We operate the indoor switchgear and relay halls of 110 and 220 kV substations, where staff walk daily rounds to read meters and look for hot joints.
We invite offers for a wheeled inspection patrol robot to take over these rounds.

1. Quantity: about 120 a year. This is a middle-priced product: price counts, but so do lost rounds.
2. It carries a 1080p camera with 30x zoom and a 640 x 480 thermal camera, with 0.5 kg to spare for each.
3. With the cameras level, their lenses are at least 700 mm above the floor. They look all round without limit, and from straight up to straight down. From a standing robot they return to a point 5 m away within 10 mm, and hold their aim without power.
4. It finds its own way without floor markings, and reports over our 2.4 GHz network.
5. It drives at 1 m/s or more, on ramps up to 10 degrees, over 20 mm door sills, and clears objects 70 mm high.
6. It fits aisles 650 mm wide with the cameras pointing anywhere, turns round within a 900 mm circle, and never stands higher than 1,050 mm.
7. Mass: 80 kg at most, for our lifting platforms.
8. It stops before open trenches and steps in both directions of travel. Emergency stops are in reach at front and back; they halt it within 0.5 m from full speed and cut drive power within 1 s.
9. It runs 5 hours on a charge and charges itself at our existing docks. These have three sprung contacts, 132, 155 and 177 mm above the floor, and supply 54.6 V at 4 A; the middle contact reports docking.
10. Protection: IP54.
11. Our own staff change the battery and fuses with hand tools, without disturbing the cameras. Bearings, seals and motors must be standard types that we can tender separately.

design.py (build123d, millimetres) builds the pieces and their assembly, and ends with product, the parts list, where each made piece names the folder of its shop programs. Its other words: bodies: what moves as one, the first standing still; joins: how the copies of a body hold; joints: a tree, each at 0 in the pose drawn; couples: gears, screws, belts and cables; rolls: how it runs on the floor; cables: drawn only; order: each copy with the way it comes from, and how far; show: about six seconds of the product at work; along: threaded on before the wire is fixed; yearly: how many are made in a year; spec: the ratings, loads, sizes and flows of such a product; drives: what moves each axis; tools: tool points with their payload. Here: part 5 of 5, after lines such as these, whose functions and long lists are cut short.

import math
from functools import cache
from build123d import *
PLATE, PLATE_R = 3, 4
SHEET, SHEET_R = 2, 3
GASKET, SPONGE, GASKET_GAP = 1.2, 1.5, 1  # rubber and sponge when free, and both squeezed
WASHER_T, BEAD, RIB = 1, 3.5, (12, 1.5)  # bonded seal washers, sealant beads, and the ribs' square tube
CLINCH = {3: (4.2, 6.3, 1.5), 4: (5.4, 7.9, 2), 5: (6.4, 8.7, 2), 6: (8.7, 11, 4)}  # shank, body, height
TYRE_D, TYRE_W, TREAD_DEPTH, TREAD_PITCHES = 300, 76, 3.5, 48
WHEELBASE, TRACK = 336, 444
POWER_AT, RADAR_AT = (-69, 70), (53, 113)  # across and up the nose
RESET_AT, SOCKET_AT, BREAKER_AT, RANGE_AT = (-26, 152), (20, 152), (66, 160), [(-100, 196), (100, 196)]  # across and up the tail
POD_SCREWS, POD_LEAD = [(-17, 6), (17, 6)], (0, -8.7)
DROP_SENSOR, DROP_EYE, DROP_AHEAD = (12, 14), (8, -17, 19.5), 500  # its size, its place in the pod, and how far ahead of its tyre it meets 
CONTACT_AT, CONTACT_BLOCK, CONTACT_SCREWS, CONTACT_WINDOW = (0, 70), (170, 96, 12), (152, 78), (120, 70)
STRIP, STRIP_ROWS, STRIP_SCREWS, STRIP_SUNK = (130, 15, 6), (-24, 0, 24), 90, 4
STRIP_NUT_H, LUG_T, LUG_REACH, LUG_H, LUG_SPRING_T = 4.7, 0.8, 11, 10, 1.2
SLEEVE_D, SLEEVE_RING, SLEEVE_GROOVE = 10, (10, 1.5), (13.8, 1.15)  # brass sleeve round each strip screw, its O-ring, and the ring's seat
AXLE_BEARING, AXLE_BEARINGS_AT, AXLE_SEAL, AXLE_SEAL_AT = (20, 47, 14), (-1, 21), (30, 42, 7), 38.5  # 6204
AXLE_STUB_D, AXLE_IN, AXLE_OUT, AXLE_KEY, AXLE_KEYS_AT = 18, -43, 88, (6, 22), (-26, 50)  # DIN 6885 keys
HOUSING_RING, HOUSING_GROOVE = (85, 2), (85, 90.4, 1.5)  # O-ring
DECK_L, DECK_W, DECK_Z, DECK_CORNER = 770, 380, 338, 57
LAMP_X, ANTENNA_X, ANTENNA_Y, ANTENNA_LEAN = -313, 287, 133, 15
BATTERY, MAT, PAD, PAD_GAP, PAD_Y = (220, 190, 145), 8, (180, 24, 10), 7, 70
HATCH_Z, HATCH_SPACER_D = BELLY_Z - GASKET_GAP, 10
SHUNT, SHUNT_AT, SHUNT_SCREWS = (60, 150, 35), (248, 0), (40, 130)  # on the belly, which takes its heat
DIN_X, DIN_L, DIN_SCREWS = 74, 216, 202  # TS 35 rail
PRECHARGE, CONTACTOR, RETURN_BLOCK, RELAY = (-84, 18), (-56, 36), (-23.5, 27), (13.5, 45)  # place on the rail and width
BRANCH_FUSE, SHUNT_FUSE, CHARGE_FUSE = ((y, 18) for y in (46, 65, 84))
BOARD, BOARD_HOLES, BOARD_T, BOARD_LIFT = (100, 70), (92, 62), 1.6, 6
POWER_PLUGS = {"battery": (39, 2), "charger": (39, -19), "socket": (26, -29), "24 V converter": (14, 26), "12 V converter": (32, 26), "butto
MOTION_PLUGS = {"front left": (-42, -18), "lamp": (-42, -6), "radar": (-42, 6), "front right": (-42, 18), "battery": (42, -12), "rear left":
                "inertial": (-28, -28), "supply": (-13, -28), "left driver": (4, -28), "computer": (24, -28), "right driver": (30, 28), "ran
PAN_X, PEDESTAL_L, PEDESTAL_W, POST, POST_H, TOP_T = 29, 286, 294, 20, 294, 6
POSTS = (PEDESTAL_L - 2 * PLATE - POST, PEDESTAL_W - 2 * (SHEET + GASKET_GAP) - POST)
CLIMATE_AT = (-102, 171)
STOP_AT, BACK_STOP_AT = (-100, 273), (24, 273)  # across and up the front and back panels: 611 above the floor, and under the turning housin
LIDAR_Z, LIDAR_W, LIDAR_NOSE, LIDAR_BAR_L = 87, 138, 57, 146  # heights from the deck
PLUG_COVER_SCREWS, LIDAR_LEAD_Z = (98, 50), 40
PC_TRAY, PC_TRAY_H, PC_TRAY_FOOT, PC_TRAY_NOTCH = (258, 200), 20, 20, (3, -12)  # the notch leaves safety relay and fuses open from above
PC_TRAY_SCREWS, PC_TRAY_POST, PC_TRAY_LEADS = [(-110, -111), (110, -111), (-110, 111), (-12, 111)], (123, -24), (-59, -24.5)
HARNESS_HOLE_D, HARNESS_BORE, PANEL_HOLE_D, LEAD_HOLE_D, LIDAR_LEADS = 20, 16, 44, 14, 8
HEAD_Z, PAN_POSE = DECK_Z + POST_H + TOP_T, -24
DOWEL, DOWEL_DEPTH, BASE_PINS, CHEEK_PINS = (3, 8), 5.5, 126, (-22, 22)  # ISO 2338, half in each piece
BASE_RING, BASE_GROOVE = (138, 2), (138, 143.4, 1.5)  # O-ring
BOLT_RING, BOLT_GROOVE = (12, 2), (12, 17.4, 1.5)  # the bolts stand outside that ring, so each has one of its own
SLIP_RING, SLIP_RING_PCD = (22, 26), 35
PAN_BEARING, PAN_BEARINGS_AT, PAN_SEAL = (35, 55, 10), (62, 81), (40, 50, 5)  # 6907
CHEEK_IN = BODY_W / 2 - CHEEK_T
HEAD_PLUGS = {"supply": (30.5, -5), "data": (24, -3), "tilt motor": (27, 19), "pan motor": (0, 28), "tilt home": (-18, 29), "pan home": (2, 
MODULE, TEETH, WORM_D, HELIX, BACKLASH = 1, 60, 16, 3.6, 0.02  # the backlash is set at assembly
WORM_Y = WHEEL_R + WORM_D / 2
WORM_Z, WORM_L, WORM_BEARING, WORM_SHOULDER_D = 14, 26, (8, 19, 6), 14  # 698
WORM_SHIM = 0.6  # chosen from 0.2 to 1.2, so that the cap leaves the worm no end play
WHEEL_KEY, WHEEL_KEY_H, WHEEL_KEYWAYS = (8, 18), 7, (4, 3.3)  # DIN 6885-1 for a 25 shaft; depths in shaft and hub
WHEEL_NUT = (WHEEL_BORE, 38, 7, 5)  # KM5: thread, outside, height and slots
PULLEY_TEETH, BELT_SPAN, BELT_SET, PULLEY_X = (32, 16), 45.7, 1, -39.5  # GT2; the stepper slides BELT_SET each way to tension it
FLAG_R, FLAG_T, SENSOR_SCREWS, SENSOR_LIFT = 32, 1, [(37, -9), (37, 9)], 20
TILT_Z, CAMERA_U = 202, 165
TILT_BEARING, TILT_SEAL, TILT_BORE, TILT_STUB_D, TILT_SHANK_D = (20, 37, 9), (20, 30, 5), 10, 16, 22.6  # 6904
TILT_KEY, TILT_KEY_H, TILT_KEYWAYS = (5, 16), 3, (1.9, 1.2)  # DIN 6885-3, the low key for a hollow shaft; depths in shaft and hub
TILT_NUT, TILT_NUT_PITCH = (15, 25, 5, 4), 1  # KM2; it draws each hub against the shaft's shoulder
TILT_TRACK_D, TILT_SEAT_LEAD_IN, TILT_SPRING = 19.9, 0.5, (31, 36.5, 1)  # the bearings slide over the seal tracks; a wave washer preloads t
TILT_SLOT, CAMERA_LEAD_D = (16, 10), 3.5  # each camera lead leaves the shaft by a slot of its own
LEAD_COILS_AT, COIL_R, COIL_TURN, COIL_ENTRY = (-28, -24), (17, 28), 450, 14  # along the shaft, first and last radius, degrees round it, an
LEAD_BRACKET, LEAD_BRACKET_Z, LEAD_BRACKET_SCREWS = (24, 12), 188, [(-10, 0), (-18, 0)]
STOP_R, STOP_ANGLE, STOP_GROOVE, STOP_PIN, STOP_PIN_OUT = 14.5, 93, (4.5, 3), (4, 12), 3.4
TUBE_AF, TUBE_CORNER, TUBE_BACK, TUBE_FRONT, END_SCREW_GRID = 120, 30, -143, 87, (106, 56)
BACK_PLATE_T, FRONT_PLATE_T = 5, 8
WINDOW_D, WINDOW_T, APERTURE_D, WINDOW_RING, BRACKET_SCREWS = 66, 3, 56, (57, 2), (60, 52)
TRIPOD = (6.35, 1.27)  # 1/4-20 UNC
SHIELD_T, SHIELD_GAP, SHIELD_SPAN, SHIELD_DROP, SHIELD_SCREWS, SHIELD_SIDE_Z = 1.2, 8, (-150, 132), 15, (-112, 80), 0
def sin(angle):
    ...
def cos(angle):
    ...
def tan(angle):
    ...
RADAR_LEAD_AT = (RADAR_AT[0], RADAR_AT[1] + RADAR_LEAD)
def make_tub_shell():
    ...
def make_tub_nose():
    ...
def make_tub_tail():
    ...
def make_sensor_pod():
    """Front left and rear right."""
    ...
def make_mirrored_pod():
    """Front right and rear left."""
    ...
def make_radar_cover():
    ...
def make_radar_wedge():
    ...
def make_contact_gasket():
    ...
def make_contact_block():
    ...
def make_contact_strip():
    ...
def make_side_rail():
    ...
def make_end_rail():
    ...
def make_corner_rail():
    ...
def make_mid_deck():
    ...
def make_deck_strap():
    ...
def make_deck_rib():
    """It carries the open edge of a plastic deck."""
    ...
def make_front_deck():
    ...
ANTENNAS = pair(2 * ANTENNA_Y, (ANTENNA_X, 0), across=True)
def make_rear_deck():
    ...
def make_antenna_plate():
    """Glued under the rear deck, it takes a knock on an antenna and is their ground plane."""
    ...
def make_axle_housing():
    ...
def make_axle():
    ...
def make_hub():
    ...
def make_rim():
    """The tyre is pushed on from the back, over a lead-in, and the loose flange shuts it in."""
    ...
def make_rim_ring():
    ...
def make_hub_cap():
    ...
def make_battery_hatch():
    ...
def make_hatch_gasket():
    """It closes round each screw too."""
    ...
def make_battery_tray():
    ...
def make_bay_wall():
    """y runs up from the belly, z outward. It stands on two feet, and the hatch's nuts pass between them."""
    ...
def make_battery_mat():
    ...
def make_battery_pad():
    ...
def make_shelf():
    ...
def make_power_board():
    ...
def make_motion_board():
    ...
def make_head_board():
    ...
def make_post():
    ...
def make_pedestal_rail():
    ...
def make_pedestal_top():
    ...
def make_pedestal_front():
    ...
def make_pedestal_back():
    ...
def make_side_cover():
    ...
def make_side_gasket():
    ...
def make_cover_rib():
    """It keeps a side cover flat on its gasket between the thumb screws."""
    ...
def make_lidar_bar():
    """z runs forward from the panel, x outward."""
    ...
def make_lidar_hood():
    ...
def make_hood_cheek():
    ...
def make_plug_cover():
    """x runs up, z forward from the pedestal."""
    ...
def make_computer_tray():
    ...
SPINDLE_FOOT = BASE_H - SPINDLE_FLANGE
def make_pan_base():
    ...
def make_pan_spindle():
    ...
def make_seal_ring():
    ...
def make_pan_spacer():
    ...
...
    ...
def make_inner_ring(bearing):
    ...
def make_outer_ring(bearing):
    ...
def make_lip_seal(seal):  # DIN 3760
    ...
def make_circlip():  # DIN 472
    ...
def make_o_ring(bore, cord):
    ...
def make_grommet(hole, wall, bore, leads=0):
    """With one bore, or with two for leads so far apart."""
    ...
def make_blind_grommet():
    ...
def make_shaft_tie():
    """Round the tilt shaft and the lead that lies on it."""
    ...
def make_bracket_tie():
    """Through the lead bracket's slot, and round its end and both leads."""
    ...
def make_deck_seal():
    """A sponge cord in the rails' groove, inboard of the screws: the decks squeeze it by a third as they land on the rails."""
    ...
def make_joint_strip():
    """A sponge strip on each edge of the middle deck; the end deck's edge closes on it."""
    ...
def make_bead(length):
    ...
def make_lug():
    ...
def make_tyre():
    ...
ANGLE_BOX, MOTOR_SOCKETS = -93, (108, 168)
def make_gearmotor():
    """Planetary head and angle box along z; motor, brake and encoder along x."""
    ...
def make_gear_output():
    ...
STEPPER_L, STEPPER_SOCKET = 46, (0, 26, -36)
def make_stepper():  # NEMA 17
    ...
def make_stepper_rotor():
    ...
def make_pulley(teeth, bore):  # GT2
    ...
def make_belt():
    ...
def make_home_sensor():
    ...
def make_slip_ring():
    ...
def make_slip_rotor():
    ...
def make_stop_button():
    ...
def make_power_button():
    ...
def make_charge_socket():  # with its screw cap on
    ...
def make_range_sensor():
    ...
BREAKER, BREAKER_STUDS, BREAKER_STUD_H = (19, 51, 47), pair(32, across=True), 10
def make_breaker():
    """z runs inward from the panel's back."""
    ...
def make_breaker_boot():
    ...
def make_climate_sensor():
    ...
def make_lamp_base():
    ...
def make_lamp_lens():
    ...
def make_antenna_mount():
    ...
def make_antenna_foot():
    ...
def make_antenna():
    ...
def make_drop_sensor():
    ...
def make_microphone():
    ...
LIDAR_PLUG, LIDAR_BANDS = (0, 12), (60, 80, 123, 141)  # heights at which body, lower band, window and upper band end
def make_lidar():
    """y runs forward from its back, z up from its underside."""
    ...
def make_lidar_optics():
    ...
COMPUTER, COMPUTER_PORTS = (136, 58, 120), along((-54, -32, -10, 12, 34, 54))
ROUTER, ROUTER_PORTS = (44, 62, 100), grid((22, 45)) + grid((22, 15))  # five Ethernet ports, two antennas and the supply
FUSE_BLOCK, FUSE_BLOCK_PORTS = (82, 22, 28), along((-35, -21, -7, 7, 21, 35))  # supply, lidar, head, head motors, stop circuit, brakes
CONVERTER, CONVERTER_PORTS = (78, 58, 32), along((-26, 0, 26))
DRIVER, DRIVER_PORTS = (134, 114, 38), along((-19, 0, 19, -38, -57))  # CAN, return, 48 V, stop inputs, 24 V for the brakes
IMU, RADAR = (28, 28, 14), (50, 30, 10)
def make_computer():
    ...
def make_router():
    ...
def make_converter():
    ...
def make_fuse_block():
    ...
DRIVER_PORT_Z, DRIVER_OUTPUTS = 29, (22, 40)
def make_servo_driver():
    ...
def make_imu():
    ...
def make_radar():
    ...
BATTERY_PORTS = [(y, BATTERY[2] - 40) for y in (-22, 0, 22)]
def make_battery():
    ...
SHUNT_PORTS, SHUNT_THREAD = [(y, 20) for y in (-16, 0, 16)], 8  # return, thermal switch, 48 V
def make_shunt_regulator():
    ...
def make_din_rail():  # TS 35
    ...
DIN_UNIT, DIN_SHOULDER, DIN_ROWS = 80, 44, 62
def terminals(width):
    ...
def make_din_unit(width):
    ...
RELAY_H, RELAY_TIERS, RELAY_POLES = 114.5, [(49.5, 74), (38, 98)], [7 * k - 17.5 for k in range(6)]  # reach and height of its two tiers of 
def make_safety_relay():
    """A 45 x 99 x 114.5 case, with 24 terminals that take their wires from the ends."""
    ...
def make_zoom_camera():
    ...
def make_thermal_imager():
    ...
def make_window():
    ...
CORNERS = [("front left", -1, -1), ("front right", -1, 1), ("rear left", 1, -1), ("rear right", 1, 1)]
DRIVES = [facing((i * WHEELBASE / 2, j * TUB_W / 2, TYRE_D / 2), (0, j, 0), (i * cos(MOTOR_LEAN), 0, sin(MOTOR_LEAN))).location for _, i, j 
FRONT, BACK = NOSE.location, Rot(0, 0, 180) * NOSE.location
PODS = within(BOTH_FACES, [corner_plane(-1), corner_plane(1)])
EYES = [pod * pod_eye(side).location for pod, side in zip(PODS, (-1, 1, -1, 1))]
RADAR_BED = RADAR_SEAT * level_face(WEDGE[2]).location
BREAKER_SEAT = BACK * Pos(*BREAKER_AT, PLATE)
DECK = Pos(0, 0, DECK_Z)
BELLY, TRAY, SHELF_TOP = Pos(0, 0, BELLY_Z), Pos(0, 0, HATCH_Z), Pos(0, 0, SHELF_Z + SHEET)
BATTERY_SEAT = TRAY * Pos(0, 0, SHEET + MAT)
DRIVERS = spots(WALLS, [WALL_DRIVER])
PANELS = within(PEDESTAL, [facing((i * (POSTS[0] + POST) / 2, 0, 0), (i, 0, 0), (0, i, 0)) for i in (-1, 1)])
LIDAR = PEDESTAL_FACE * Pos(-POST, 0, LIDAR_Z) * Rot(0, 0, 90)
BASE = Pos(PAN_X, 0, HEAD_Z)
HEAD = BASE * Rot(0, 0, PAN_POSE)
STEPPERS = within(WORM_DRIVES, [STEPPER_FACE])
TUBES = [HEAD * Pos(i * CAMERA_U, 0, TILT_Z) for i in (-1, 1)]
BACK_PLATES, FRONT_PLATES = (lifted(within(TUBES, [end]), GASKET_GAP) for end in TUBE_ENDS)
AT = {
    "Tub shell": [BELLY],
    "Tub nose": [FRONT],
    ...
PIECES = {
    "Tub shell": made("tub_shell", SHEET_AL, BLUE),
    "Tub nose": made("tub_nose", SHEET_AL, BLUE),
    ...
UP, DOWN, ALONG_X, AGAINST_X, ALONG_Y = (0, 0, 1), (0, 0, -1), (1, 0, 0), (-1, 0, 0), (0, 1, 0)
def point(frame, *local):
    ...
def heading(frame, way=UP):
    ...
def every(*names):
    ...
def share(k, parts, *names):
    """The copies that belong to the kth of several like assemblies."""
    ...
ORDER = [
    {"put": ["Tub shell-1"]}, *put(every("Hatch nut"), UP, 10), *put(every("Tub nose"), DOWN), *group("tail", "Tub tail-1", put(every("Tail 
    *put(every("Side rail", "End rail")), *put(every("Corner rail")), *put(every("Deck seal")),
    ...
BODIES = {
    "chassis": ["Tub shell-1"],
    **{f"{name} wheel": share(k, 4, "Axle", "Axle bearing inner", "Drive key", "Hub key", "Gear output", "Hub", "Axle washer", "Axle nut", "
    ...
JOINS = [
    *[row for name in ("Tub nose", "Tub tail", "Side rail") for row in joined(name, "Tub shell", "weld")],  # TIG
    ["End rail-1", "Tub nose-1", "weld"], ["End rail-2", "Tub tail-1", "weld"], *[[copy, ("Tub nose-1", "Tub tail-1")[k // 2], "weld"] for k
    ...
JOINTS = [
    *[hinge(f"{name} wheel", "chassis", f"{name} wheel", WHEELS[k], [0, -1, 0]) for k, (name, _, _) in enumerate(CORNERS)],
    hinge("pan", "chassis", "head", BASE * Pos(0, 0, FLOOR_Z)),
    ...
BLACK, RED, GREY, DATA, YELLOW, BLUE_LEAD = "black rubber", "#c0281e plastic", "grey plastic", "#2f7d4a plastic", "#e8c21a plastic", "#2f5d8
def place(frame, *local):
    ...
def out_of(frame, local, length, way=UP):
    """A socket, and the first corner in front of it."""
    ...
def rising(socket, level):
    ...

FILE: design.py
def rounded(corners, d, body):
    """Points and directions along corners that are bent to a little over three diameters."""
    corners = [Vector(c) for c in corners]
    ways = [(b - a).normalized() for a, b in zip(corners, corners[1:])]
    stations = [(corners[0], ways[0])]
    for corner, before, after in zip(corners[1:], ways, ways[1:]):
        back = 3.3 * d * tan(before.get_angle(after) / 2)
        stations += [(corner - before * back, before), (corner + after * back, after)]
    stations.append((corners[-1], ways[-1]))
    return [[body, [round(v, 2) for v in at], [round(v, 4) for v in way]] for at, way in stations]


def lead(d, colour, start, *between, body="chassis"):
    """A cable from one socket's corners, past others, to those of a second socket."""
    *between, end = between
    return {"d": d, "finish": colour, "through": rounded([*start, *between, *reversed(end)], d, body)}


def terminal(unit, number, level):
    x, y = terminals(unit[1])[number]
    return rising(place(SHELF_TOP, DIN_X + x, unit[0] + y, DIN_SHOULDER - 2), level)


def relay(end, tier, pole, length):
    """A terminal at the front (-1) or rear (1) end of the safety relay."""
    reach, z = RELAY_TIERS[tier]
    return out_of(AT["Safety relay"][0], (end * (reach - 2), RELAY_POLES[pole], z), length, (end, 0, 0))


def shunt(number, length):
    return out_of(AT["Shunt regulator"][0], (-SHUNT[0] / 2 - 4, *SHUNT_PORTS[number]), length, AGAINST_X)


def power_plug(name, level, pole=0):
    return rising(place(AT["Power board"][0], *POWER_PLUGS[name], BOARD_T + (6 if name in ("relay", "motion") else 11)) + Vector(0, 5.08 * pole, 0), level)


def motion_plug(name, level):
    return rising(place(AT["Motion board"][0], *MOTION_PLUGS[name], BOARD_T), level)


def driver_port(k, number, level):
    return rising(place(DRIVERS[k], DRIVER_PORTS[number][0], DRIVER[1] / 2 + 4, DRIVER_PORT_Z), level)


def battery_port(number, length):
    return out_of(BATTERY_SEAT, (BATTERY[0] / 2 + 6, *BATTERY_PORTS[number]), length, ALONG_X)


def unit_port(name, sockets, height, number, level):
    return rising(place(AT[name][0], *sockets[number], height + 4), level)


def computer(number, level):
    return unit_port("Computer", COMPUTER_PORTS, COMPUTER[2], number, level)


def router(number, level):
    return unit_port("Router", ROUTER_PORTS, ROUTER[2], number, level)


def fuse_block(number, level):
    return unit_port("Fuse block", FUSE_BLOCK_PORTS, FUSE_BLOCK[2], number, level)


def breaker(number, length):
    return out_of(BREAKER_SEAT, (*BREAKER_STUDS[number], BREAKER[2] + BREAKER_STUD_H), length)


def converter(volts, number, level):
    return unit_port(f"Converter {volts} V", CONVERTER_PORTS, CONVERTER[2], number, level)


def riser(x, y, low, high):
    """Up through the deck's opening and the tray's grommet."""
    return [(PAN_X + PC_TRAY_LEADS[0] + x, PC_TRAY_LEADS[1] + y, z) for z in (low, high)]


def motor_leads(k):
    _, i, j = CORNERS[k]
    outputs = [out_of(DRIVERS[k % 2], (-i * j * (DRIVER[0] / 2 + 4), y, DRIVER_PORT_Z), length, (-i * j, 0, 0)) for y, length in zip(DRIVER_OUTPUTS, (151, 79))]
    sockets = [out_of(DRIVES[k], (x, 0, ANGLE_BOX + 36), 28) for x in MOTOR_SOCKETS]
    return [lead(6, "#e0741e plastic", outputs[0], sockets[0]), lead(5, DATA, outputs[1], sockets[1][1] - Vector(52 * i, 0, 0), sockets[1])]


def drop_lead(pod, name, level, *corners):
    eye = out_of(EYES[pod], (0, 0, -DROP_SENSOR[1]), 4.2, DOWN)
    return lead(3, GREY, eye, place(PODS[pod], *POD_LEAD, -28), *[(x, y, level) for x, y in corners], motion_plug(name, level))


def range_lead(k, name, *corners):
    return lead(3, GREY, out_of(BACK, (*RANGE_AT[k], 20), 14), *[(x, y, 286) for x, y in corners], motion_plug(name, 286))


def charge_lead(k):
    stud = out_of(AT["Charge lug"][k], (-LUG_REACH, 0, LUG_H), 12)
    return lead(3, (RED, GREY, BLACK)[k], stud, (262, -42 + 5 * k, 200), (166 + 4 * k, -44 + 5 * k, 274 + 4 * k), (140 - 3 * k, -112 + 5 * k, 278 + 4 * k), (28, -112 + 5 * k, 284), (12 + 2 * k, -92 + 5 * k, 286), power_plug("charger", 286, k - 1))


def lidar_lead(side):
    plug = out_of(LIDAR, (LIDAR_LEADS / 2 * side, LIDAR_PLUG[1], -12), LIDAR_Z - LIDAR_LEAD_Z - 12, DOWN)
    return [*plug, plug[1] + Vector(53, 0, 0)]


def slip_ring(x, y, level):
    return rising(place(BASE, x, y, SPINDLE_FOOT - 2.5), level)


def in_head(*corners):
    return [place(HEAD, *corner) for corner in corners]


def head_plug(name, length):
    return out_of(AT["Head board"][0], (*HEAD_PLUGS[name], BOARD_T), length)


def head_lead(d, start, corners, name, length):
    return lead(d, GREY, start, *in_head(*corners), head_plug(name, length), body="head")


def coil(x):
    """Stations of a flat coil round the tilt shaft, from the top toward the head's back. The inner ones turn with the shaft, and the last stands with the head."""
    first, last = 90, COIL_TURN
    rise = (COIL_R[1] - COIL_R[0]) / math.radians(last - first)
    for angle in (*range(first, last - 60, 60), last):
        r, out, ahead = COIL_R[0] + rise * math.radians(angle - first), Vector(0, -sin(angle), cos(angle)), Vector(0, -cos(angle), -sin(angle))
        way = (ahead * r + out * rise * (angle < last)).normalized()
        yield ["cameras" if angle < last else "head", point(HEAD, *(Vector(x, 0, TILT_Z) + out * r)), heading(HEAD, way)]


def camera_lead(k, name):
    """From a camera's back through the hollow tilt shaft, out of its slot and under a tie, then in a loose coil to the tie on the lead bracket, and to the head board.
    Between the two ties lie 186, all free to slide. Wound up to the stop at 94 degrees it needs 150; unwound, the coil grows to a radius of 33, and has 38."""
    side, x, tie = 2 * k - 1, LEAD_COILS_AT[k], LEAD_TIES_AT[k]
    on_shaft = in_head((tie + 16 * side, 0, TILT_Z), (tie + 8.5 * side, 0, TILT_Z + LEAD_R), (x + 9 * side, 0, TILT_Z + LEAD_R), (x, -9, TILT_Z + LEAD_R))
    corners = [*out_of(FRONT_PLATES[k], (0, 0, -125), 20, DOWN), *[place(TUBES[k], -side * 41, y, 0) for y in (TUBE_FRONT - 144, 0)], *on_shaft]
    tail = [*in_head((x, -COIL_R[1], LEAD_BRACKET_Z), (x, -COIL_R[1], 176)), *head_plug(name, CHEEK_IN + x - 8 - BOARD_T)[::-1]]
    return {"d": CAMERA_LEAD_D, "finish": DATA, "through": [*rounded(corners, CAMERA_LEAD_D, "cameras")[:-1], *coil(x), *rounded(tail, CAMERA_LEAD_D, "head")]}


# Rails
#   48 V, 40 A: battery, main breaker on the tail, which is also its isolator; through the contactor to the two servo drivers, and back through the return block.
#     Every wire that only the breaker protects is 6 mm2: the links to the three fuses and the precharge module's output too.
#     The precharge module fills the drivers' bus through 22 ohm (2.5 A) and only then closes the contactor.
#   48 V, 16 A: shunt fuse (2.5 mm2), on the drivers' bus; the shunt regulator, which takes 14 A and holds that bus under 57 V if the pack takes no charge.
#     Its thermal switch lies in the stop circuit: if it stays on, the contactor drops and cuts it off the pack.
#   48 V, 5 A: branch fuse (1.5 mm2); power board, and from there the precharge module and, through the power button, the two converters (3.3 A).
#   54.6 V, 4 A: charging strips or charge socket; through a diode each on the power board and the 6 A charge fuse to the battery. The middle strip reports the dock.
#   12 V, 0.5 A: power board; motion board, its sensors and the lamp.
#   24 V, 5 A, of which 3.6 are used: converter, fuse block; 2 A each for the lidar (0.9 A), the head's logic and cameras (0.5 A), the head's motors (0.9 A),
#     the safety relay with the contactor's coil and the drivers' stop inputs (0.3 A), and the four brakes (4 x 6 W, 1 A). Motors and brakes pass contacts of the safety relay.
#     Logic and motors cross the slip ring on a pair of 2 A ways each; with RS-485 and two Ethernet links it has 14 ways in use.
#   12 V, 6 A: converter; computer and router.
#   All fuses are changed by hand behind the right side cover: the blade fuses on the tray, and the three of 48 V on the rail, through the tray's notch.
# Loads
#   Each wheel motor and its brake: a channel of its side's servo driver, orange cable; its encoder: the same driver, green cable. The drivers take the brakes' 24 V by the blue cables.
#   Servo drivers, battery BMS and computer: CAN on the motion board. Radar, drop and range sensors, inertial unit, lamp: their plugs on the motion board.
#   Steppers and home sensors: drivers and inputs on the head board, which the computer commands by RS-485.
#   Computer, lidar, zoom camera and thermal imager: an Ethernet port each on the router; the fifth is for service. Climate sensor: the computer. There is no fan.
# Stop, category 1 (yellow cables)
#   Both stop buttons lie in both channels of the safety relay. Its instant contacts cut the head's motors and open the drivers' quick stop inputs: the wheels slow at 2 m/s2, in 0.6 s.
#   After 0.8 s one delayed contact cuts the brakes' 24 V and the drivers' safe torque off inputs, and the other drops the contactor: either alone takes the power off the wheels.
#   It closes again only by the reset button, and only if the contactor's mirror contact shows it open. With no supply, a lever on each brake, under the end decks, lets the robot be pushed.
# Plugs: those of the camera leads are 8 wide and pass the tilt shaft's bore; those of the slip ring, 11 at most, pass the spindle's. All leads to the pedestal unplug behind its side covers.
#   On the motion board and the head board, plugs that fit each other's sockets have the same pins: CAN and steppers are JST XH, sensors and supplies PH, and the microphone, whose plug passes the cheek's hole, SH.
CABLES = [
    lead(5, RED, battery_port(0, 150), breaker(0, 24)),
    lead(5, RED, breaker(1, 20), (272, -24, 250), (205, -24, 318), (160, -51.5, 318), terminal(CONTACTOR, 5, 318)),
    lead(5, BLACK, battery_port(2, 34), (150, RETURN_BLOCK[0] - 9, 320), terminal(RETURN_BLOCK, 1, 320)),
    lead(5, RED, terminal(CONTACTOR, 7, 312), (139, -42.5, 312), (139, 41.5, 312), terminal(BRANCH_FUSE, 1, 312)),
    lead(5, RED, terminal(BRANCH_FUSE, 3, 320), terminal(CHARGE_FUSE, 3, 320)),
    lead(5, RED, terminal(CONTACTOR, 0, 313), driver_port(0, 2, 313)),
    lead(5, RED, terminal(CONTACTOR, 2, 313), (2, -60.5, 313), (2, 80, 313), driver_port(1, 2, 313)),
    lead(5, BLACK, terminal(RETURN_BLOCK, 0, 327), driver_port(0, 1, 327)),
    lead(5, BLACK, terminal(RETURN_BLOCK, 4, 313), (9, -14.5, 313), (9, 90, 313), driver_port(1, 1, 313)),
    lead(5, RED, terminal(PRECHARGE, 0, 328), terminal(CONTACTOR, 4, 328)),
    lead(2.5, RED, power_plug("battery", 304, -1.5), terminal(PRECHARGE, 2, 304)),
    lead(5, RED, terminal(CONTACTOR, 6, 320), (9, -42.5, 320), (9, 60.5, 320), terminal(SHUNT_FUSE, 0, 320)),
    lead(3.5, RED, terminal(SHUNT_FUSE, 1, 307), (150, 60.5, 307), (194, 22, 307), shunt(2, 20)),
    lead(3.5, BLACK, terminal(RETURN_BLOCK, 3, 307), (194, -16, 307), shunt(0, 20)),
    lead(3, YELLOW, relay(1, 0, 2, 30), (194, 10, 310), shunt(1, 20)),
    lead(3, YELLOW, relay(1, 0, 1, 19), (140.5, -79.5, 327), terminal(PRECHARGE, 3, 327)),
    lead(2.5, YELLOW, terminal(PRECHARGE, 1, 304), (123, -88.5, 304), (123, -69.5, 304), terminal(CONTACTOR, 1, 304)),
    lead(2.5, YELLOW, relay(1, 0, 0, 12), (133.5, -60.5, 327), terminal(CONTACTOR, 3, 327)),
    lead(4, YELLOW, relay(-1, 0, 0, 16.5), (10, -60, 327), driver_port(0, 3, 327)),
    lead(4, YELLOW, relay(-1, 0, 4, 23.5), (3, 100, 327), driver_port(1, 3, 327)),
    lead(3.5, BLUE_LEAD, relay(-1, 0, 1, 23.5), (3, -56, 327), driver_port(0, 4, 327)),
    lead(3.5, BLUE_LEAD, relay(-1, 0, 5, 16.5), (10, 96, 327), driver_port(1, 4, 327)),
    *[cable for k in range(4) for cable in motor_leads(k)],
    lead(3.5, BLACK, terminal(RETURN_BLOCK, 2, 307), (22, -33, 307), power_plug("battery", 307, -0.5)),
    lead(3.5, RED, terminal(BRANCH_FUSE, 2, 307), (18, 50.5, 307), (18, -15, 300), power_plug("battery", 300, 0.5)),
    lead(3.5, RED, terminal(CHARGE_FUSE, 0, 307), (12, 79.5, 307), (12, -10, 294), power_plug("battery", 294, 1.5)),
    *[charge_lead(k) for k in range(3)],
    lead(4, GREY, out_of(FRONT, (*POWER_AT, 28), 20), (-262, -32, 190), (-190, -32, 290), power_plug("button", 290)),
    lead(4, RED, out_of(BACK, (*SOCKET_AT, 20), 22), (262, -8, 205), (175, -8, 240), (150, -118, 296), (20, -118, 296), power_plug("socket", 296)),
    lead(5, YELLOW, out_of(PANELS[0], (*STOP_AT, PLATE - 36), 22, DOWN), (128, 31, 580), relay(1, 1, 5, 18)),
    lead(5, YELLOW, out_of(PANELS[1], (*BACK_STOP_AT, PLATE - 36), 22, DOWN), relay(1, 1, 4, 20)),
    lead(3, YELLOW, out_of(BACK, (*RESET_AT, 28), 14), (280, 24, 262), (225, 24, 316), (180, 24, 316), relay(1, 0, 4, 30)),
    lead(3, GREY, power_plug("relay", 312), relay(-1, 0, 2, 50)),
    lead(4, YELLOW, relay(1, 1, 2, 16), (126, 10, 422), fuse_block(3, 422)),
    lead(3, YELLOW, relay(1, 1, 1, 16), (126, 3, 414), fuse_block(4, 414)),
    lead(3.5, BLUE_LEAD, relay(1, 1, 0, 16), (126, -4, 406), fuse_block(5, 406)),
    range_lead(0, "range right", (310, 4), (185, 4), (146, 120), (20, 120)), range_lead(1, "range left", (322, -40), (304, -2), (179, -2), (140, 114), (16, 114), (12, 64)),
    lead(4, GREY, power_plug("motion", 296), motion_plug("supply", 296)),
    lead(3, GREY, rising(place(AT["Inertial unit"][0], 0, 0, IMU[2] + 4), 288), motion_plug("inertial", 288)),
    lead(3, DATA, battery_port(1, 14), (130, 0, 274), (130, 100, 274), (24, 100, 274), motion_plug("battery", 274)),
    lead(4, DATA, motion_plug("left driver", 304), (-48, -60, 304), driver_port(0, 0, 304)),
    lead(4, DATA, motion_plug("right driver", 298), driver_port(1, 0, 298)),
    lead(3, GREY, out_of(DECK, (LAMP_X, 0, -18), 14, DOWN), (-190, 10, 306), motion_plug("lamp", 306)),
    lead(3, GREY, out_of(RADAR_BED, (0, -RADAR[1] / 2, 6), 8, (0, -1, 0)), place(FRONT, *RADAR_LEAD_AT, -16), place(FRONT, *RADAR_LEAD_AT, 25),
         (-296, 26, 280), (-175, 26, 288), (-128, 74, 288), motion_plug("radar", 288)),
    drop_lead(0, "front left", 296, (-302, 18), (-175, 18), (-128, 50)), drop_lead(1, "front right", 296, (-302, 34), (-175, 34), (-128, 86)),
    drop_lead(2, "rear right", 292, (302, 34), (175, 34), (128, 107), (24, 107)), drop_lead(3, "rear left", 292, (306, -90), (298, 29), (172, 29), (126, 101), (24, 101)),
    lead(5, BLACK, power_plug("24 V converter", 300), *riser(-4, -1.5, 335, 418), (-34, 14, 418), converter(24, 0, 418)),
    lead(5, BLACK, power_plug("12 V converter", 300), *riser(3, -3, 335, 432), (-63, -30, 432), converter(12, 2, 432)),
    lead(4, DATA, motion_plug("computer", 306), *riser(0.5, 4.5, 306, 505), computer(2, 505)),
    lead(3, BLACK, out_of(DECK, (*ANTENNAS[0], -14), 12, DOWN), (ANTENNA_X, 38, 312), (190, 38, 318), (135, 50, 318), (135, 50, 482), router(2, 482)),
    lead(3, BLACK, out_of(DECK, (*ANTENNAS[1], -14), 12, DOWN), (180, 133, 316), (135, 58, 316), (135, 58, 490), router(0, 490)),
    lead(4, BLACK, converter(12, 1, 505), computer(1, 505)),
    lead(4, BLACK, converter(12, 0, 484), (60, -14, 484), router(3, 484)),
    lead(5, DATA, computer(5, 505), router(1, 505)),
    lead(5, BLACK, lidar_lead(1), (-93, 4, 440), fuse_block(1, 440)),
    lead(5, DATA, lidar_lead(-1), (-93, -4, 525), (60, -20, 525), router(7, 525)),
    lead(3, GREY, out_of(PANELS[0], (-CLIMATE_AT[0], CLIMATE_AT[1], PLATE - 22), 25, DOWN), computer(0, DECK_Z + CLIMATE_AT[1])),
    lead(4, BLACK, converter(24, 1, 428), fuse_block(0, 428)),
    lead(4, BLACK, fuse_block(2, 450), slip_ring(3, 4, 510)),
    lead(4, YELLOW, relay(1, 1, 3, 16), (126, 17, 466), slip_ring(-3, 3, 466)),  # the head's motors, behind the relay's contact
    lead(4, DATA, router(4, 555), slip_ring(2, -5, 555)),
    lead(4, DATA, router(6, 545), slip_ring(6, -1, 545)),
    lead(3, GREY, computer(3, 555), slip_ring(-3, -3, 555)),
    head_lead(3.5, out_of(HEAD, (0, 2, SPINDLE_FOOT + SLIP_RING[1] + 8), 57), [], "supply", 20),
    head_lead(4, out_of(HEAD, (0, -2, SPINDLE_FOOT + SLIP_RING[1] + 8), 59), [], "data", 20),
    head_lead(3, out_of(STEPPERS[0], STEPPER_SOCKET, 12, ALONG_Y), [(-40, WORM_Y, 185.7), (-40, 4, 169)], "pan motor", 13.4),
    head_lead(3, out_of(STEPPERS[1], STEPPER_SOCKET, 8, ALONG_Y), [], "tilt motor", 10),
    head_lead(2.5, out_of(AT["Home sensor"][0], (SENSOR_SCREWS[0][0], 0, 17), 9), [(37, -22, 134)], "pan home", 20),
    head_lead(2.5, out_of(AT["Home sensor"][1], (SENSOR_SCREWS[0][0], 0, 17), 30), [(-4, 18, 226), (-4, -18, 226), (-20, -42, 200)], "tilt home", 28),
    head_lead(3, out_of(AT["Microphone"][0], (0, 0, 0), 31, DOWN), [], "microphone", 11),
    camera_lead(0, "camera"), camera_lead(1, "imager"),
]


if __name__ == "__main__":
    assembly = Compound(children=[
        *[at * make_tub_shell() for at in AT["Tub shell"]],  # Tub shell
        *[at * make_tub_nose() for at in AT["Tub nose"]],  # Tub nose
        *[at * make_tub_tail() for at in AT["Tub tail"]],  # Tub tail
        *[at * make_side_rail() for at in AT["Side rail"]],  # Side rail
        *[at * make_end_rail() for at in AT["End rail"]],  # End rail
        *[at * make_corner_rail() for at in AT["Corner rail"]],  # Corner rail
        *[at * make_clinch_nut(4) for at in AT["Tail nut"]],  # Tail nut
        *[at * make_stop_button() for at in AT["Stop button"]],  # Stop button
        *[at * make_nut(22, 27, 5) for at in AT["Panel nut"]],  # Panel nut
        *[at * make_power_button() for at in AT["Power button"]],  # Power button
        *[at * make_nut(19, 22, 3) for at in AT["Power button nut"]],  # Power button nut
        *[at * make_power_button() for at in AT["Reset button"]],  # Reset button
        *[at * make_charge_socket() for at in AT["Charge socket"]],  # Charge socket
        *[at * make_range_sensor() for at in AT["Range sensor"]],  # Range sensor
        *[at * make_nut(19, 22, 3) for at in AT["Tail unit nut"]],  # Tail unit nut
        *[at * make_breaker() for at in AT["Main breaker"]],  # Main breaker
        *[at * make_breaker_boot() for at in AT["Breaker boot"]],  # Breaker boot
        *[at * make_radar_wedge() for at in AT["Radar wedge"]],  # Radar wedge
        *[at * make_cap_screw(4, 8) for at in AT["Wedge screw"]],  # Wedge screw
        *[at * make_radar() for at in AT["Radar"]],  # Radar
        *[at * make_cap_screw(4, 8) for at in AT["Radar screw"]],  # Radar screw
        *[at * make_radar_cover() for at in AT["Radar cover"]],  # Radar cover
        *[at * make_tapping_screw() for at in AT["Radar cover screw"]],  # Radar cover screw
        *[at * make_grommet(LEAD_HOLE_D, PLATE, 3.2) for at in AT["Lead grommet"]],  # Lead grommet
        *[at * make_sensor_pod() for at in AT["Sensor pod"]],  # Sensor pod
        *[at * make_mirrored_pod() for at in AT["Mirrored pod"]],  # Mirrored pod
        *[at * make_drop_sensor() for at in AT["Drop sensor"]],  # Drop sensor
        *[at * make_tapping_screw() for at in AT["Pod screw"]],  # Pod screw
        *[at * make_contact_gasket() for at in AT["Contact gasket"]],  # Contact gasket
        *[at * make_ring(4.3, 8, GASKET_GAP) for at in AT["Contact spacer"]],  # Contact spacer
        *[at * make_contact_block() for at in AT["Contact block"]],  # Contact block
        *[at * make_cap_screw(4, 20) for at in AT["Contact block screw"]],  # Contact block screw
        *[at * make_contact_strip() for at in AT["Contact strip"]],  # Contact strip
        *[at * make_flat_screw(5, 20) for at in AT["Strip screw"]],  # Strip screw
        *[at * make_flat_screw(5, 25) for at in AT["Strip stud"]],  # Strip stud

        *[at * make_ring(5.3, SLEEVE_D, CONTACT_BLOCK[2] - STRIP_SUNK) for at in AT["Strip sleeve"]],  # Strip sleeve
        *[at * make_o_ring(*SLEEVE_RING) for at in AT["Strip O-ring"]],  # Strip O-ring
        *[at * make_ring(5.3, 15, WASHER_T) for at in AT["Strip washer"]],  # Strip washer
        *[at * make_nut(5, 8, STRIP_NUT_H) for at in AT["Strip nut"]],  # Strip nut
        *[at * make_lug() for at in AT["Charge lug"]],  # Charge lug
        *[at * make_ring(5.3, 11, LUG_SPRING_T) for at in AT["Lug washer"]],  # Lug washer
        *[at * make_nut(5, 8, STRIP_NUT_H) for at in AT["Lug nut"]],  # Lug nut
        *[at * make_axle_housing() for at in AT["Axle housing"]],  # Axle housing
        *[at * make_o_ring(*HOUSING_RING) for at in AT["Housing O-ring"]],  # Housing O-ring
        *[at * make_ring(6.7, 11, WASHER_T) for at in AT["Housing washer"]],  # Housing washer
        *[at * make_cap_screw(6, 12) for at in AT["Housing screw"]],  # Housing screw
        *[at * make_outer_ring(AXLE_BEARING) for at in AT["Axle bearing outer"]],  # Axle bearing outer
        *[at * make_inner_ring(AXLE_BEARING) for at in AT["Axle bearing inner"]],  # Axle bearing inner
        *[at * make_lip_seal(AXLE_SEAL) for at in AT["Axle seal"]],  # Axle seal
        *[at * make_circlip() for at in AT["Axle circlip"]],  # Axle circlip
        *[at * make_axle() for at in AT["Axle"]],  # Axle
        *[at * make_key(*AXLE_KEY, AXLE_KEY[0]) for at in AT["Drive key"]],  # Drive key
        *[at * make_key(*AXLE_KEY, AXLE_KEY[0]) for at in AT["Hub key"]],  # Hub key
        *[at * make_gearmotor() for at in AT["Gearmotor"]],  # Gearmotor
        *[at * make_gear_output() for at in AT["Gear output"]],  # Gear output
        *[at * make_ring(5.7, 9, WASHER_T) for at in AT["Gearmotor washer"]],  # Gearmotor washer
        *[at * make_cap_screw(5, 30) for at in AT["Gearmotor screw"]],  # Gearmotor screw
        *[at * make_hub() for at in AT["Hub"]],  # Hub
        *[at * make_ring(13, 30, 6) for at in AT["Axle washer"]],  # Axle washer
        *[at * make_insert_nut(12, 18, 10.8, 14.4) for at in AT["Axle nut"]],  # Axle nut
        *[at * make_rim() for at in AT["Rim"]],  # Rim
        *[at * make_tyre() for at in AT["Tyre"]],  # Tyre
        *[at * make_rim_ring() for at in AT["Rim ring"]],  # Rim ring
        *[at * make_button_screw(5, 12) for at in AT["Rim ring screw"]],  # Rim ring screw
        *[at * make_cap_screw(8, 20) for at in AT["Lug bolt"]],  # Lug bolt
        *[at * make_hub_cap() for at in AT["Hub cap"]],  # Hub cap
        *[at * make_clinch_nut(5) for at in AT["Hatch nut"]],  # Hatch nut
        *[at * make_battery_hatch() for at in AT["Battery hatch"]],  # Battery hatch
        *[at * make_hatch_gasket() for at in AT["Hatch gasket"]],  # Hatch gasket
        *[at * make_ring(5.3, HATCH_SPACER_D, GASKET_GAP) for at in AT["Hatch spacer"]],  # Hatch spacer
        *[at * make_ring(5.7, 10, WASHER_T) for at in AT["Hatch washer"]],  # Hatch washer
        *[at * make_button_screw(5, 12) for at in AT["Hatch screw"]],  # Hatch screw
        *[at * make_battery_tray() for at in AT["Battery tray"]],  # Battery tray
        *[at * make_clinch_nut(5) for at in AT["Tray nut"]],  # Tray nut
        *[at * make_ring(5.7, 10, WASHER_T) for at in AT["Tray washer"]],  # Tray washer
        *[at * make_button_screw(5, 10) for at in AT["Tray screw"]],  # Tray screw
        *[at * make_bay_wall() for at in AT["Bay wall"]],  # Bay wall
        *[at * make_clinch_nut(5) for at in AT["Wall nut"]],  # Wall nut
        *[at * make_clinch_nut(5) for at in AT["Brim nut"]],  # Brim nut
        *[at * make_clinch_nut(4) for at in AT["Driver nut"]],  # Driver nut
        *[at * make_ring(5.7, 10, WASHER_T) for at in AT["Belly washer"]],  # Belly washer
        *[at * make_button_screw(5, 10) for at in AT["Belly screw"]],  # Belly screw
        *[at * make_servo_driver() for at in AT["Servo driver"]],  # Servo driver
        *[at * make_cap_screw(4, 8) for at in AT["Driver screw"]],  # Driver screw
        *[at * make_battery_mat() for at in AT["Battery mat"]],  # Battery mat
        *[at * make_battery() for at in AT["Battery"]],  # Battery
        *[at * make_battery_pad() for at in AT["Battery pad"]],  # Battery pad
        *[at * make_shelf() for at in AT["Shelf"]],  # Shelf
        *[at * make_clinch_nut(4) for at in AT["Shelf nut"]],  # Shelf nut
        *[at * make_ring(3, CLINCH[3][0], SHEET + BOARD_LIFT) for at in AT["Shelf standoff"]],  # Shelf standoff
        *[at * make_cap_screw(5, 8) for at in AT["Shelf screw"]],  # Shelf screw
        *[at * make_power_board() for at in AT["Power board"]],  # Power board
        *[at * make_motion_board() for at in AT["Motion board"]],  # Motion board
        *[at * make_cap_screw(3, 6) for at in AT["Board screw"]],  # Board screw
        *[at * make_imu() for at in AT["Inertial unit"]],  # Inertial unit
        *[at * make_cap_screw(4, 8) for at in AT["Inertial unit screw"]],  # Inertial unit screw
        *[at * make_din_rail() for at in AT["DIN rail"]],  # DIN rail
        *[at * make_button_screw(4, 6) for at in AT["DIN rail screw"]],  # DIN rail screw
        *[at * make_din_unit(PRECHARGE[1]) for at in AT["Precharge module"]],  # Precharge module
        *[at * make_din_unit(BRANCH_FUSE[1]) for at in AT["Branch fuse"]],  # Branch fuse
        *[at * make_din_unit(SHUNT_FUSE[1]) for at in AT["Shunt fuse"]],  # Shunt fuse
        *[at * make_din_unit(CHARGE_FUSE[1]) for at in AT["Charge fuse"]],  # Charge fuse
        *[at * make_din_unit(CONTACTOR[1]) for at in AT["Contactor"]],  # Contactor
        *[at * make_safety_relay() for at in AT["Safety relay"]],  # Safety relay
        *[at * make_din_unit(RETURN_BLOCK[1]) for at in AT["Return block"]],  # Return block
        *[at * make_shunt_regulator() for at in AT["Shunt regulator"]],  # Shunt regulator
        *[at * make_deck_seal() for at in AT["Deck seal"]],  # Deck seal
        *[at * make_front_deck() for at in AT["Front deck"]],  # Front deck
        *[at * make_rear_deck() for at in AT["Rear deck"]],  # Rear deck
        *[at * make_mid_deck() for at in AT["Mid deck"]],  # Mid deck
        *[at * make_deck_strap() for at in AT["Deck strap"]],  # Deck strap
        *[at * make_deck_rib() for at in AT["Deck rib"]],  # Deck rib
        *[at * make_tapping_screw() for at in AT["Rib screw"]],  # Rib screw
        *[at * make_joint_strip() for at in AT["Joint strip"]],  # Joint strip
        *[at * make_clinch_nut(4) for at in AT["Deck nut"]],  # Deck nut
        *[at * make_ring(5.7, 10, WASHER_T) for at in AT["End deck washer"]],  # End deck washer
        *[at * make_button_screw(5, 12) for at in AT["End deck screw"]],  # End deck screw
        *[at * make_ring(5.7, 10, WASHER_T) for at in AT["Mid deck washer"]],  # Mid deck washer
        *[at * make_button_screw(5, 12) for at in AT["Mid deck screw"]],  # Mid deck screw
        *[at * make_lamp_base() for at in AT["Lamp base"]],  # Lamp base
        *[at * make_lamp_lens() for at in AT["Lamp lens"]],  # Lamp lens
        *[at * make_antenna_mount() for at in AT["Antenna mount"]],  # Antenna mount
        *[at * make_antenna_foot() for at in AT["Antenna foot"]],  # Antenna foot
        *[at * make_antenna() for at in AT["Antenna"]],  # Antenna
        *[at * make_antenna_plate() for at in AT["Antenna plate"]],  # Antenna plate
        *[at * make_nut(16, 22, 4) for at in AT["Antenna nut"]],  # Antenna nut
        *[at * make_post() for at in AT["Post"]],  # Post
        *[at * make_pedestal_rail() for at in AT["Pedestal rail"]],  # Pedestal rail
        *[at * make_cap_screw(5, 12) for at in AT["Post screw"]],  # Post screw
        *[at * make_pedestal_front() for at in AT["Pedestal front"]],  # Pedestal front
        *[at * make_pedestal_back() for at in AT["Pedestal back"]],  # Pedestal back
        *[at * make_button_screw(4, 10) for at in AT["Panel screw"]],  # Panel screw
        *[at * make_pedestal_top() for at in AT["Pedestal top"]],  # Pedestal top
        *[at * make_button_screw(5, 16) for at in AT["Top screw"]],  # Top screw
        *[at * make_bead(POSTS[1] - POST) for at in AT["Panel bead"]],  # Panel bead
        *[at * make_bead(POSTS[0] - POST) for at in AT["Rail bead"]],  # Rail bead
        *[at * make_side_gasket() for at in AT["Side gasket"]],  # Side gasket
        *[at * make_ring(4.3, 8, GASKET_GAP) for at in AT["Cover spacer"]],  # Cover spacer
        *[at * make_cover_rib() for at in AT["Cover rib"]],  # Cover rib
        *[at * make_side_cover() for at in AT["Side cover"]],  # Side cover
        *[at * make_thumb_screw() for at in AT["Thumb screw"]],  # Thumb screw
        *[at * make_climate_sensor() for at in AT["Climate sensor"]],  # Climate sensor
        *[at * make_nut(16, 22, 4) for at in AT["Climate sensor nut"]],  # Climate sensor nut
        *[at * make_lidar_bar() for at in AT["Lidar bar"]],  # Lidar bar
        *[at * make_lidar() for at in AT["Lidar"]],  # Lidar
        *[at * make_lidar_optics() for at in AT["Lidar optics"]],  # Lidar optics
        *[at * make_cap_screw(6, 35) for at in AT["Lidar screw"]],  # Lidar screw
        *[at * make_lidar_hood() for at in AT["Lidar hood"]],  # Lidar hood
        *[at * make_hood_cheek() for at in AT["Hood cheek"]],  # Hood cheek
        *[at * make_ring(5.3, 10, WASHER_T) for at in AT["Hood washer"]],  # Hood washer
        *[at * make_cap_screw(5, 12) for at in AT["Hood screw"]],  # Hood screw
        *[at * make_plug_cover() for at in AT["Plug cover"]],  # Plug cover
        *[at * make_clinch_nut(4) for at in AT["Plug cover nut"]],  # Plug cover nut
        *[at * make_cap_screw(4, 8) for at in AT["Plug cover screw"]],  # Plug cover screw
        *[at * make_grommet(PANEL_HOLE_D, PLATE, 5.2, LIDAR_LEADS) for at in AT["Panel grommet"]],  # Panel grommet
        *[at * make_computer_tray() for at in AT["Computer tray"]],  # Computer tray
        *[at * make_cap_screw(4, 8) for at in AT["Computer tray screw"]],  # Computer tray screw
        *[at * make_ring(4.3, 10, PC_TRAY_H - SHEET) for at in AT["Tray post"]],  # Tray post
        *[at * make_cap_screw(4, 25) for at in AT["Tray post screw"]],  # Tray post screw
        *[at * make_grommet(HARNESS_HOLE_D, SHEET, HARNESS_BORE) for at in AT["Tray grommet"]],  # Tray grommet
        *[at * make_clinch_nut(4) for at in AT["Unit nut"]],  # Unit nut
        *[at * make_cap_screw(4, 8) for at in AT["Unit screw"]],  # Unit screw
        *[at * make_computer() for at in AT["Computer"]],  # Computer
        *[at * make_router() for at in AT["Router"]],  # Router
        *[at * make_converter() for at in AT["Converter 24 V"]],  # Converter 24 V
        *[at * make_converter() for at in AT["Converter 12 V"]],  # Converter 12 V
        *[at * make_fuse_block() for at in AT["Fuse block"]],  # Fuse block
        *[at * make_pan_base() for at in AT["Pan base"]],  # Pan base
        *[at * make_dowel(*DOWEL) for at in AT["Base pin"]],  # Base pin
        *[at * make_o_ring(*BASE_RING) for at in AT["Base O-ring"]],  # Base O-ring
        *[at * make_o_ring(*BOLT_RING) for at in AT["Bolt O-ring"]],  # Bolt O-ring
        *[at * make_ring(8.7, 16, WASHER_T) for at in AT["Base washer"]],  # Base washer
        *[at * make_hex_bolt(8, 25) for at in AT["Base bolt"]],  # Base bolt
        *[at * make_insert_nut(8, 13, 6.8, 9.2) for at in AT["Base nut"]],  # Base nut
        *[at * make_pan_spindle() for at in AT["Pan spindle"]],  # Pan spindle
        *[at * make_cap_screw(5, 16) for at in AT["Spindle screw"]],  # Spindle screw
        *[at * make_slip_ring() for at in AT["Slip ring"]],  # Slip ring
        *[at * make_slip_rotor() for at in AT["Slip ring rotor"]],  # Slip ring rotor
        *[at * make_cap_screw(3, 8) for at in AT["Slip ring screw"]],  # Slip ring screw
        *[at * make_head_floor() for at in AT["Head floor"]],  # Head floor
        *[at * make_outer_ring(PAN_BEARING) for at in AT["Pan bearing outer"]],  # Pan bearing outer
        *[at * make_inner_ring(PAN_BEARING) for at in AT["Pan bearing inner"]],  # Pan bearing inner
        *[at * make_pan_spacer() for at in AT["Pan spacer"]],  # Pan spacer
        *[at * make_spindle_spacer() for at in AT["Spindle spacer"]],  # Spindle spacer
        *[at * make_seal_ring() for at in AT["Seal ring"]],  # Seal ring
        *[at * make_lip_seal(PAN_SEAL) for at in AT["Pan seal"]],  # Pan seal
        *[at * make_flat_screw(4, 12) for at in AT["Seal ring screw"]],  # Seal ring screw
        *[at * make_worm_wheel() for at in AT["Worm wheel"]],  # Worm wheel
        *[at * make_key(*WHEEL_KEY, WHEEL_KEY_H) for at in AT["Wheel key"]],  # Wheel key
        *[at * make_home_flag() for at in AT["Home flag"]],  # Home flag
        *[at * make_locknut(*WHEEL_NUT) for at in AT["Locknut"]],  # Locknut
        *[at * make_worm_carrier() for at in AT["Worm carrier"]],  # Worm carrier
        *[at * make_dowel(*DOWEL) for at in AT["Carrier pin"]],  # Carrier pin
        *[at * make_cap_screw(4, 10) for at in AT["Carrier screw"]],  # Carrier screw
        *[at * make_worm() for at in AT["Worm"]],  # Worm
        *[at * make_outer_ring(WORM_BEARING) for at in AT["Worm bearing outer"]],  # Worm bearing outer
        *[at * make_inner_ring(WORM_BEARING) for at in AT["Worm bearing inner"]],  # Worm bearing inner
        *[at * make_ring(15, WORM_BEARING[1] - 0.1, WORM_SHIM) for at in AT["Worm shim"]],  # Worm shim
        *[at * make_worm_cap() for at in AT["Worm cap"]],  # Worm cap
        *[at * make_cap_screw(3, 10) for at in AT["Worm cap screw"]],  # Worm cap screw
        *[at * make_stepper() for at in AT["Stepper"]],  # Stepper
        *[at * make_stepper_rotor() for at in AT["Stepper rotor"]],  # Stepper rotor
        *[at * make_cap_screw(3, 12) for at in AT["Stepper screw"]],  # Stepper screw
        *[at * make_pulley(PULLEY_TEETH[0], 8) for at in AT["Worm pulley"]],  # Worm pulley
        *[at * make_pulley(PULLEY_TEETH[1], 5) for at in AT["Motor pulley"]],  # Motor pulley
        *[at * make_set_screw(3, 4) for at in AT["Pulley screw"]],  # Pulley screw
        *[at * make_belt() for at in AT["Belt"]],  # Belt
        *[at * make_home_sensor() for at in AT["Home sensor"]],  # Home sensor
        *[at * make_ring(3.2, 6, SENSOR_LIFT) for at in AT["Sensor spacer"]],  # Sensor spacer
        *[at * make_cap_screw(3, 30) for at in AT["Sensor screw"]],  # Sensor screw
        *[at * make_drive_cheek() for at in AT["Drive cheek"]],  # Drive cheek
        *[at * make_board_cheek() for at in AT["Board cheek"]],  # Board cheek
        *[at * make_dowel(*DOWEL) for at in AT["Cheek pin"]],  # Cheek pin
        *[at * make_cap_screw(4, 16) for at in AT["Cheek screw"]],  # Cheek screw
        *[at * make_head_ridge() for at in AT["Head ridge"]],  # Head ridge
        *[at * make_flat_screw(4, 16) for at in AT["Ridge screw"]],  # Ridge screw
        *[at * make_drive_cap() for at in AT["Drive cap"]],  # Drive cap
        *[at * make_board_cap() for at in AT["Board cap"]],  # Board cap
        *[at * make_button_screw(3, 14) for at in AT["Side cap screw"]],  # Side cap screw
        *[at * make_head_gasket() for at in AT["Head gasket"]],  # Head gasket
        *[at * make_ring(3.2, 6, GASKET_GAP) for at in AT["Sill spacer"]],  # Sill spacer
        *[at * make_ring(4.3, 8, GASKET_GAP) for at in AT["Shoulder spacer"]],  # Shoulder spacer
        *[at * make_head_cover() for at in AT["Head cover"]],  # Head cover
        *[at * make_button_screw(3, 8) for at in AT["Sill screw"]],  # Sill screw
        *[at * make_button_screw(4, 8) for at in AT["Shoulder screw"]],  # Shoulder screw
        *[at * make_pillar() for at in AT["Board pillar"]],  # Board pillar
        *[at * make_head_board() for at in AT["Head board"]],  # Head board
        *[at * make_cap_screw(3, 6) for at in AT["Head board screw"]],  # Head board screw
        *[at * make_microphone() for at in AT["Microphone"]],  # Microphone
        *[at * make_cap_screw(3, 8) for at in AT["Microphone screw"]],  # Microphone screw
        *[at * make_lead_bracket() for at in AT["Lead bracket"]],  # Lead bracket
        *[at * make_cap_screw(3, 6) for at in AT["Lead bracket screw"]],  # Lead bracket screw
        *[at * make_bracket_tie() for at in AT["Bracket tie"]],  # Bracket tie
        *[at * make_shaft_tie() for at in AT["Shaft tie"]],  # Shaft tie
        *[at * make_tilt_shaft() for at in AT["Tilt shaft"]],  # Tilt shaft
        *[at * make_outer_ring(TILT_BEARING) for at in AT["Tilt bearing outer"]],  # Tilt bearing outer
        *[at * make_inner_ring(TILT_BEARING) for at in AT["Tilt bearing inner"]],  # Tilt bearing inner
        *[at * make_ring(*TILT_SPRING) for at in AT["Tilt spring"]],  # Tilt spring
        *[at * make_lip_seal((TILT_TRACK_D, *TILT_SEAL[1:])) for at in AT["Tilt seal"]],  # Tilt seal
        *[at * make_key(*TILT_KEY, TILT_KEY_H) for at in AT["Tilt key"]],  # Tilt key
        *[at * make_tilt_hub() for at in AT["Tilt hub"]],  # Tilt hub
        *[at * make_dowel(*STOP_PIN) for at in AT["Stop pin"]],  # Stop pin
        *[at * make_locknut(*TILT_NUT) for at in AT["Tilt locknut"]],  # Tilt locknut
        *[at * make_blind_grommet() for at in AT["Tube plug"]],  # Tube plug
        *[at * make_cap_screw(4, 12) for at in AT["Tilt hub screw"]],  # Tilt hub screw
        *[at * make_camera_tube() for at in AT["Camera tube"]],  # Camera tube
        *[at * make_thermal_tube() for at in AT["Thermal tube"]],  # Thermal tube
        *[at * make_tube_gasket() for at in AT["Tube gasket"]],  # Tube gasket
        *[at * make_back_plate() for at in AT["Back plate"]],  # Back plate
        *[at * make_front_plate() for at in AT["Front plate"]],  # Front plate
        *[at * make_flat_screw(4, 16) for at in AT["Back plate screw"]],  # Back plate screw
        *[at * make_flat_screw(4, 16) for at in AT["Front plate screw"]],  # Front plate screw
        *[at * make_o_ring(*WINDOW_RING) for at in AT["Window O-ring"]],  # Window O-ring
        *[at * make_window() for at in AT["Glass window"]],  # Glass window
        *[at * make_window() for at in AT["Germanium window"]],  # Germanium window
        *[at * make_camera_bracket() for at in AT["Camera bracket"]],  # Camera bracket
        *[at * make_cap_screw(3, 6) for at in AT["Bracket screw"]],  # Bracket screw
        *[at * make_zoom_camera() for at in AT["Zoom camera"]],  # Zoom camera
        *[at * make_thermal_imager() for at in AT["Thermal imager"]],  # Thermal imager
        *[at * make_button_screw(TRIPOD[0], 9.5) for at in AT["Camera screw"]],  # Camera screw
        *[at * make_camera_shield() for at in AT["Camera shield"]],  # Camera shield
        *[at * make_thermal_shield() for at in AT["Thermal shield"]],  # Thermal shield
        *[at * make_ring(4.3, 8, SHIELD_GAP) for at in AT["Shield spacer"]],  # Shield spacer
        *[at * make_button_screw(4, 14) for at in AT["Shield screw"]],  # Shield screw
    ])

product = {
    "name": "Wheeled substation patrol robot",
    "yearly": 120,
    "pieces": PIECES,
    "bodies": BODIES,
    "joins": JOINS,
    "joints": JOINTS,
    "couples": [couple for k, axis in enumerate(("pan", "tilt")) for couple in (
        {"follows": f"{axis} worm", "drive": axis, "ratio": -TEETH, "between": share(k, 2, "Worm", "Worm wheel")},
        {"follows": f"{axis} rotor", "drive": f"{axis} worm", "between": share(k, 2, "Motor pulley", "Worm pulley"), "belt": f"Belt-{k + 1}"})],
    # Wheels: 0.64 N m x 40 x 0.9. Their brakes give 0.4 N m x 40 / 0.9 = 18 N m, and the drivers brake with 23 at most: the rear wheels would lift at 26.
    # Head: 0.5 N m x 2 x 60 x 0.26 = 15.6 at most; the worms lock themselves. The wheels' flanks see about 170 MPa at the rating and 220 at the peak.
    "drives": [*[{"joint": f"{name} wheel", "by": share(k, 4, "Gearmotor", "Gear output"), "rated": 23, "peak": 60, "speed": 450, "brake": True, "brake_torque": 18} for k, (name, _, _) in enumerate(CORNERS)],
               {"joint": "pan", "by": ["Stepper-1", "Stepper rotor-1"], "rated": 8, "peak": 14, "speed": 30},
               {"joint": "tilt", "by": ["Stepper-2", "Stepper rotor-2"], "rated": 8, "peak": 14, "speed": 15}],
    # The cameras are the payload, and are drawn; as much again is allowed for heavier ones.
    "tools": [{"on": copy, "at": point(plate, 0, 0, FRONT_PLATE_T), "payload_kg": 0.5} for copy, plate in zip(every("Front plate"), FRONT_PLATES)],
    "rolls": {"along": [-1, 0, 0], "wheels": [[f"{name} wheel", f"Tyre-{k + 1}"] for k, (name, _, _) in enumerate(CORNERS)]},
    "cables": CABLES,
    "order": ORDER,
    "show": [{"move": {"roll": 500, "pan": 90 - PAN_POSE}, "seconds": 2}, {"move": {"tilt": 55}, "seconds": 1}, {"move": {"pan": 180 - PAN_POSE, "tilt": -35}, "seconds": 1.5},
             {"move": {"roll": 0, "pan": 0, "tilt": 0}, "seconds": 2}],
    "spec": {"grams": 60000, "size": [DECK_L, TRACK + TYRE_W, 910], "volts": 48, "ip": 54, "run_hours": 5},
}
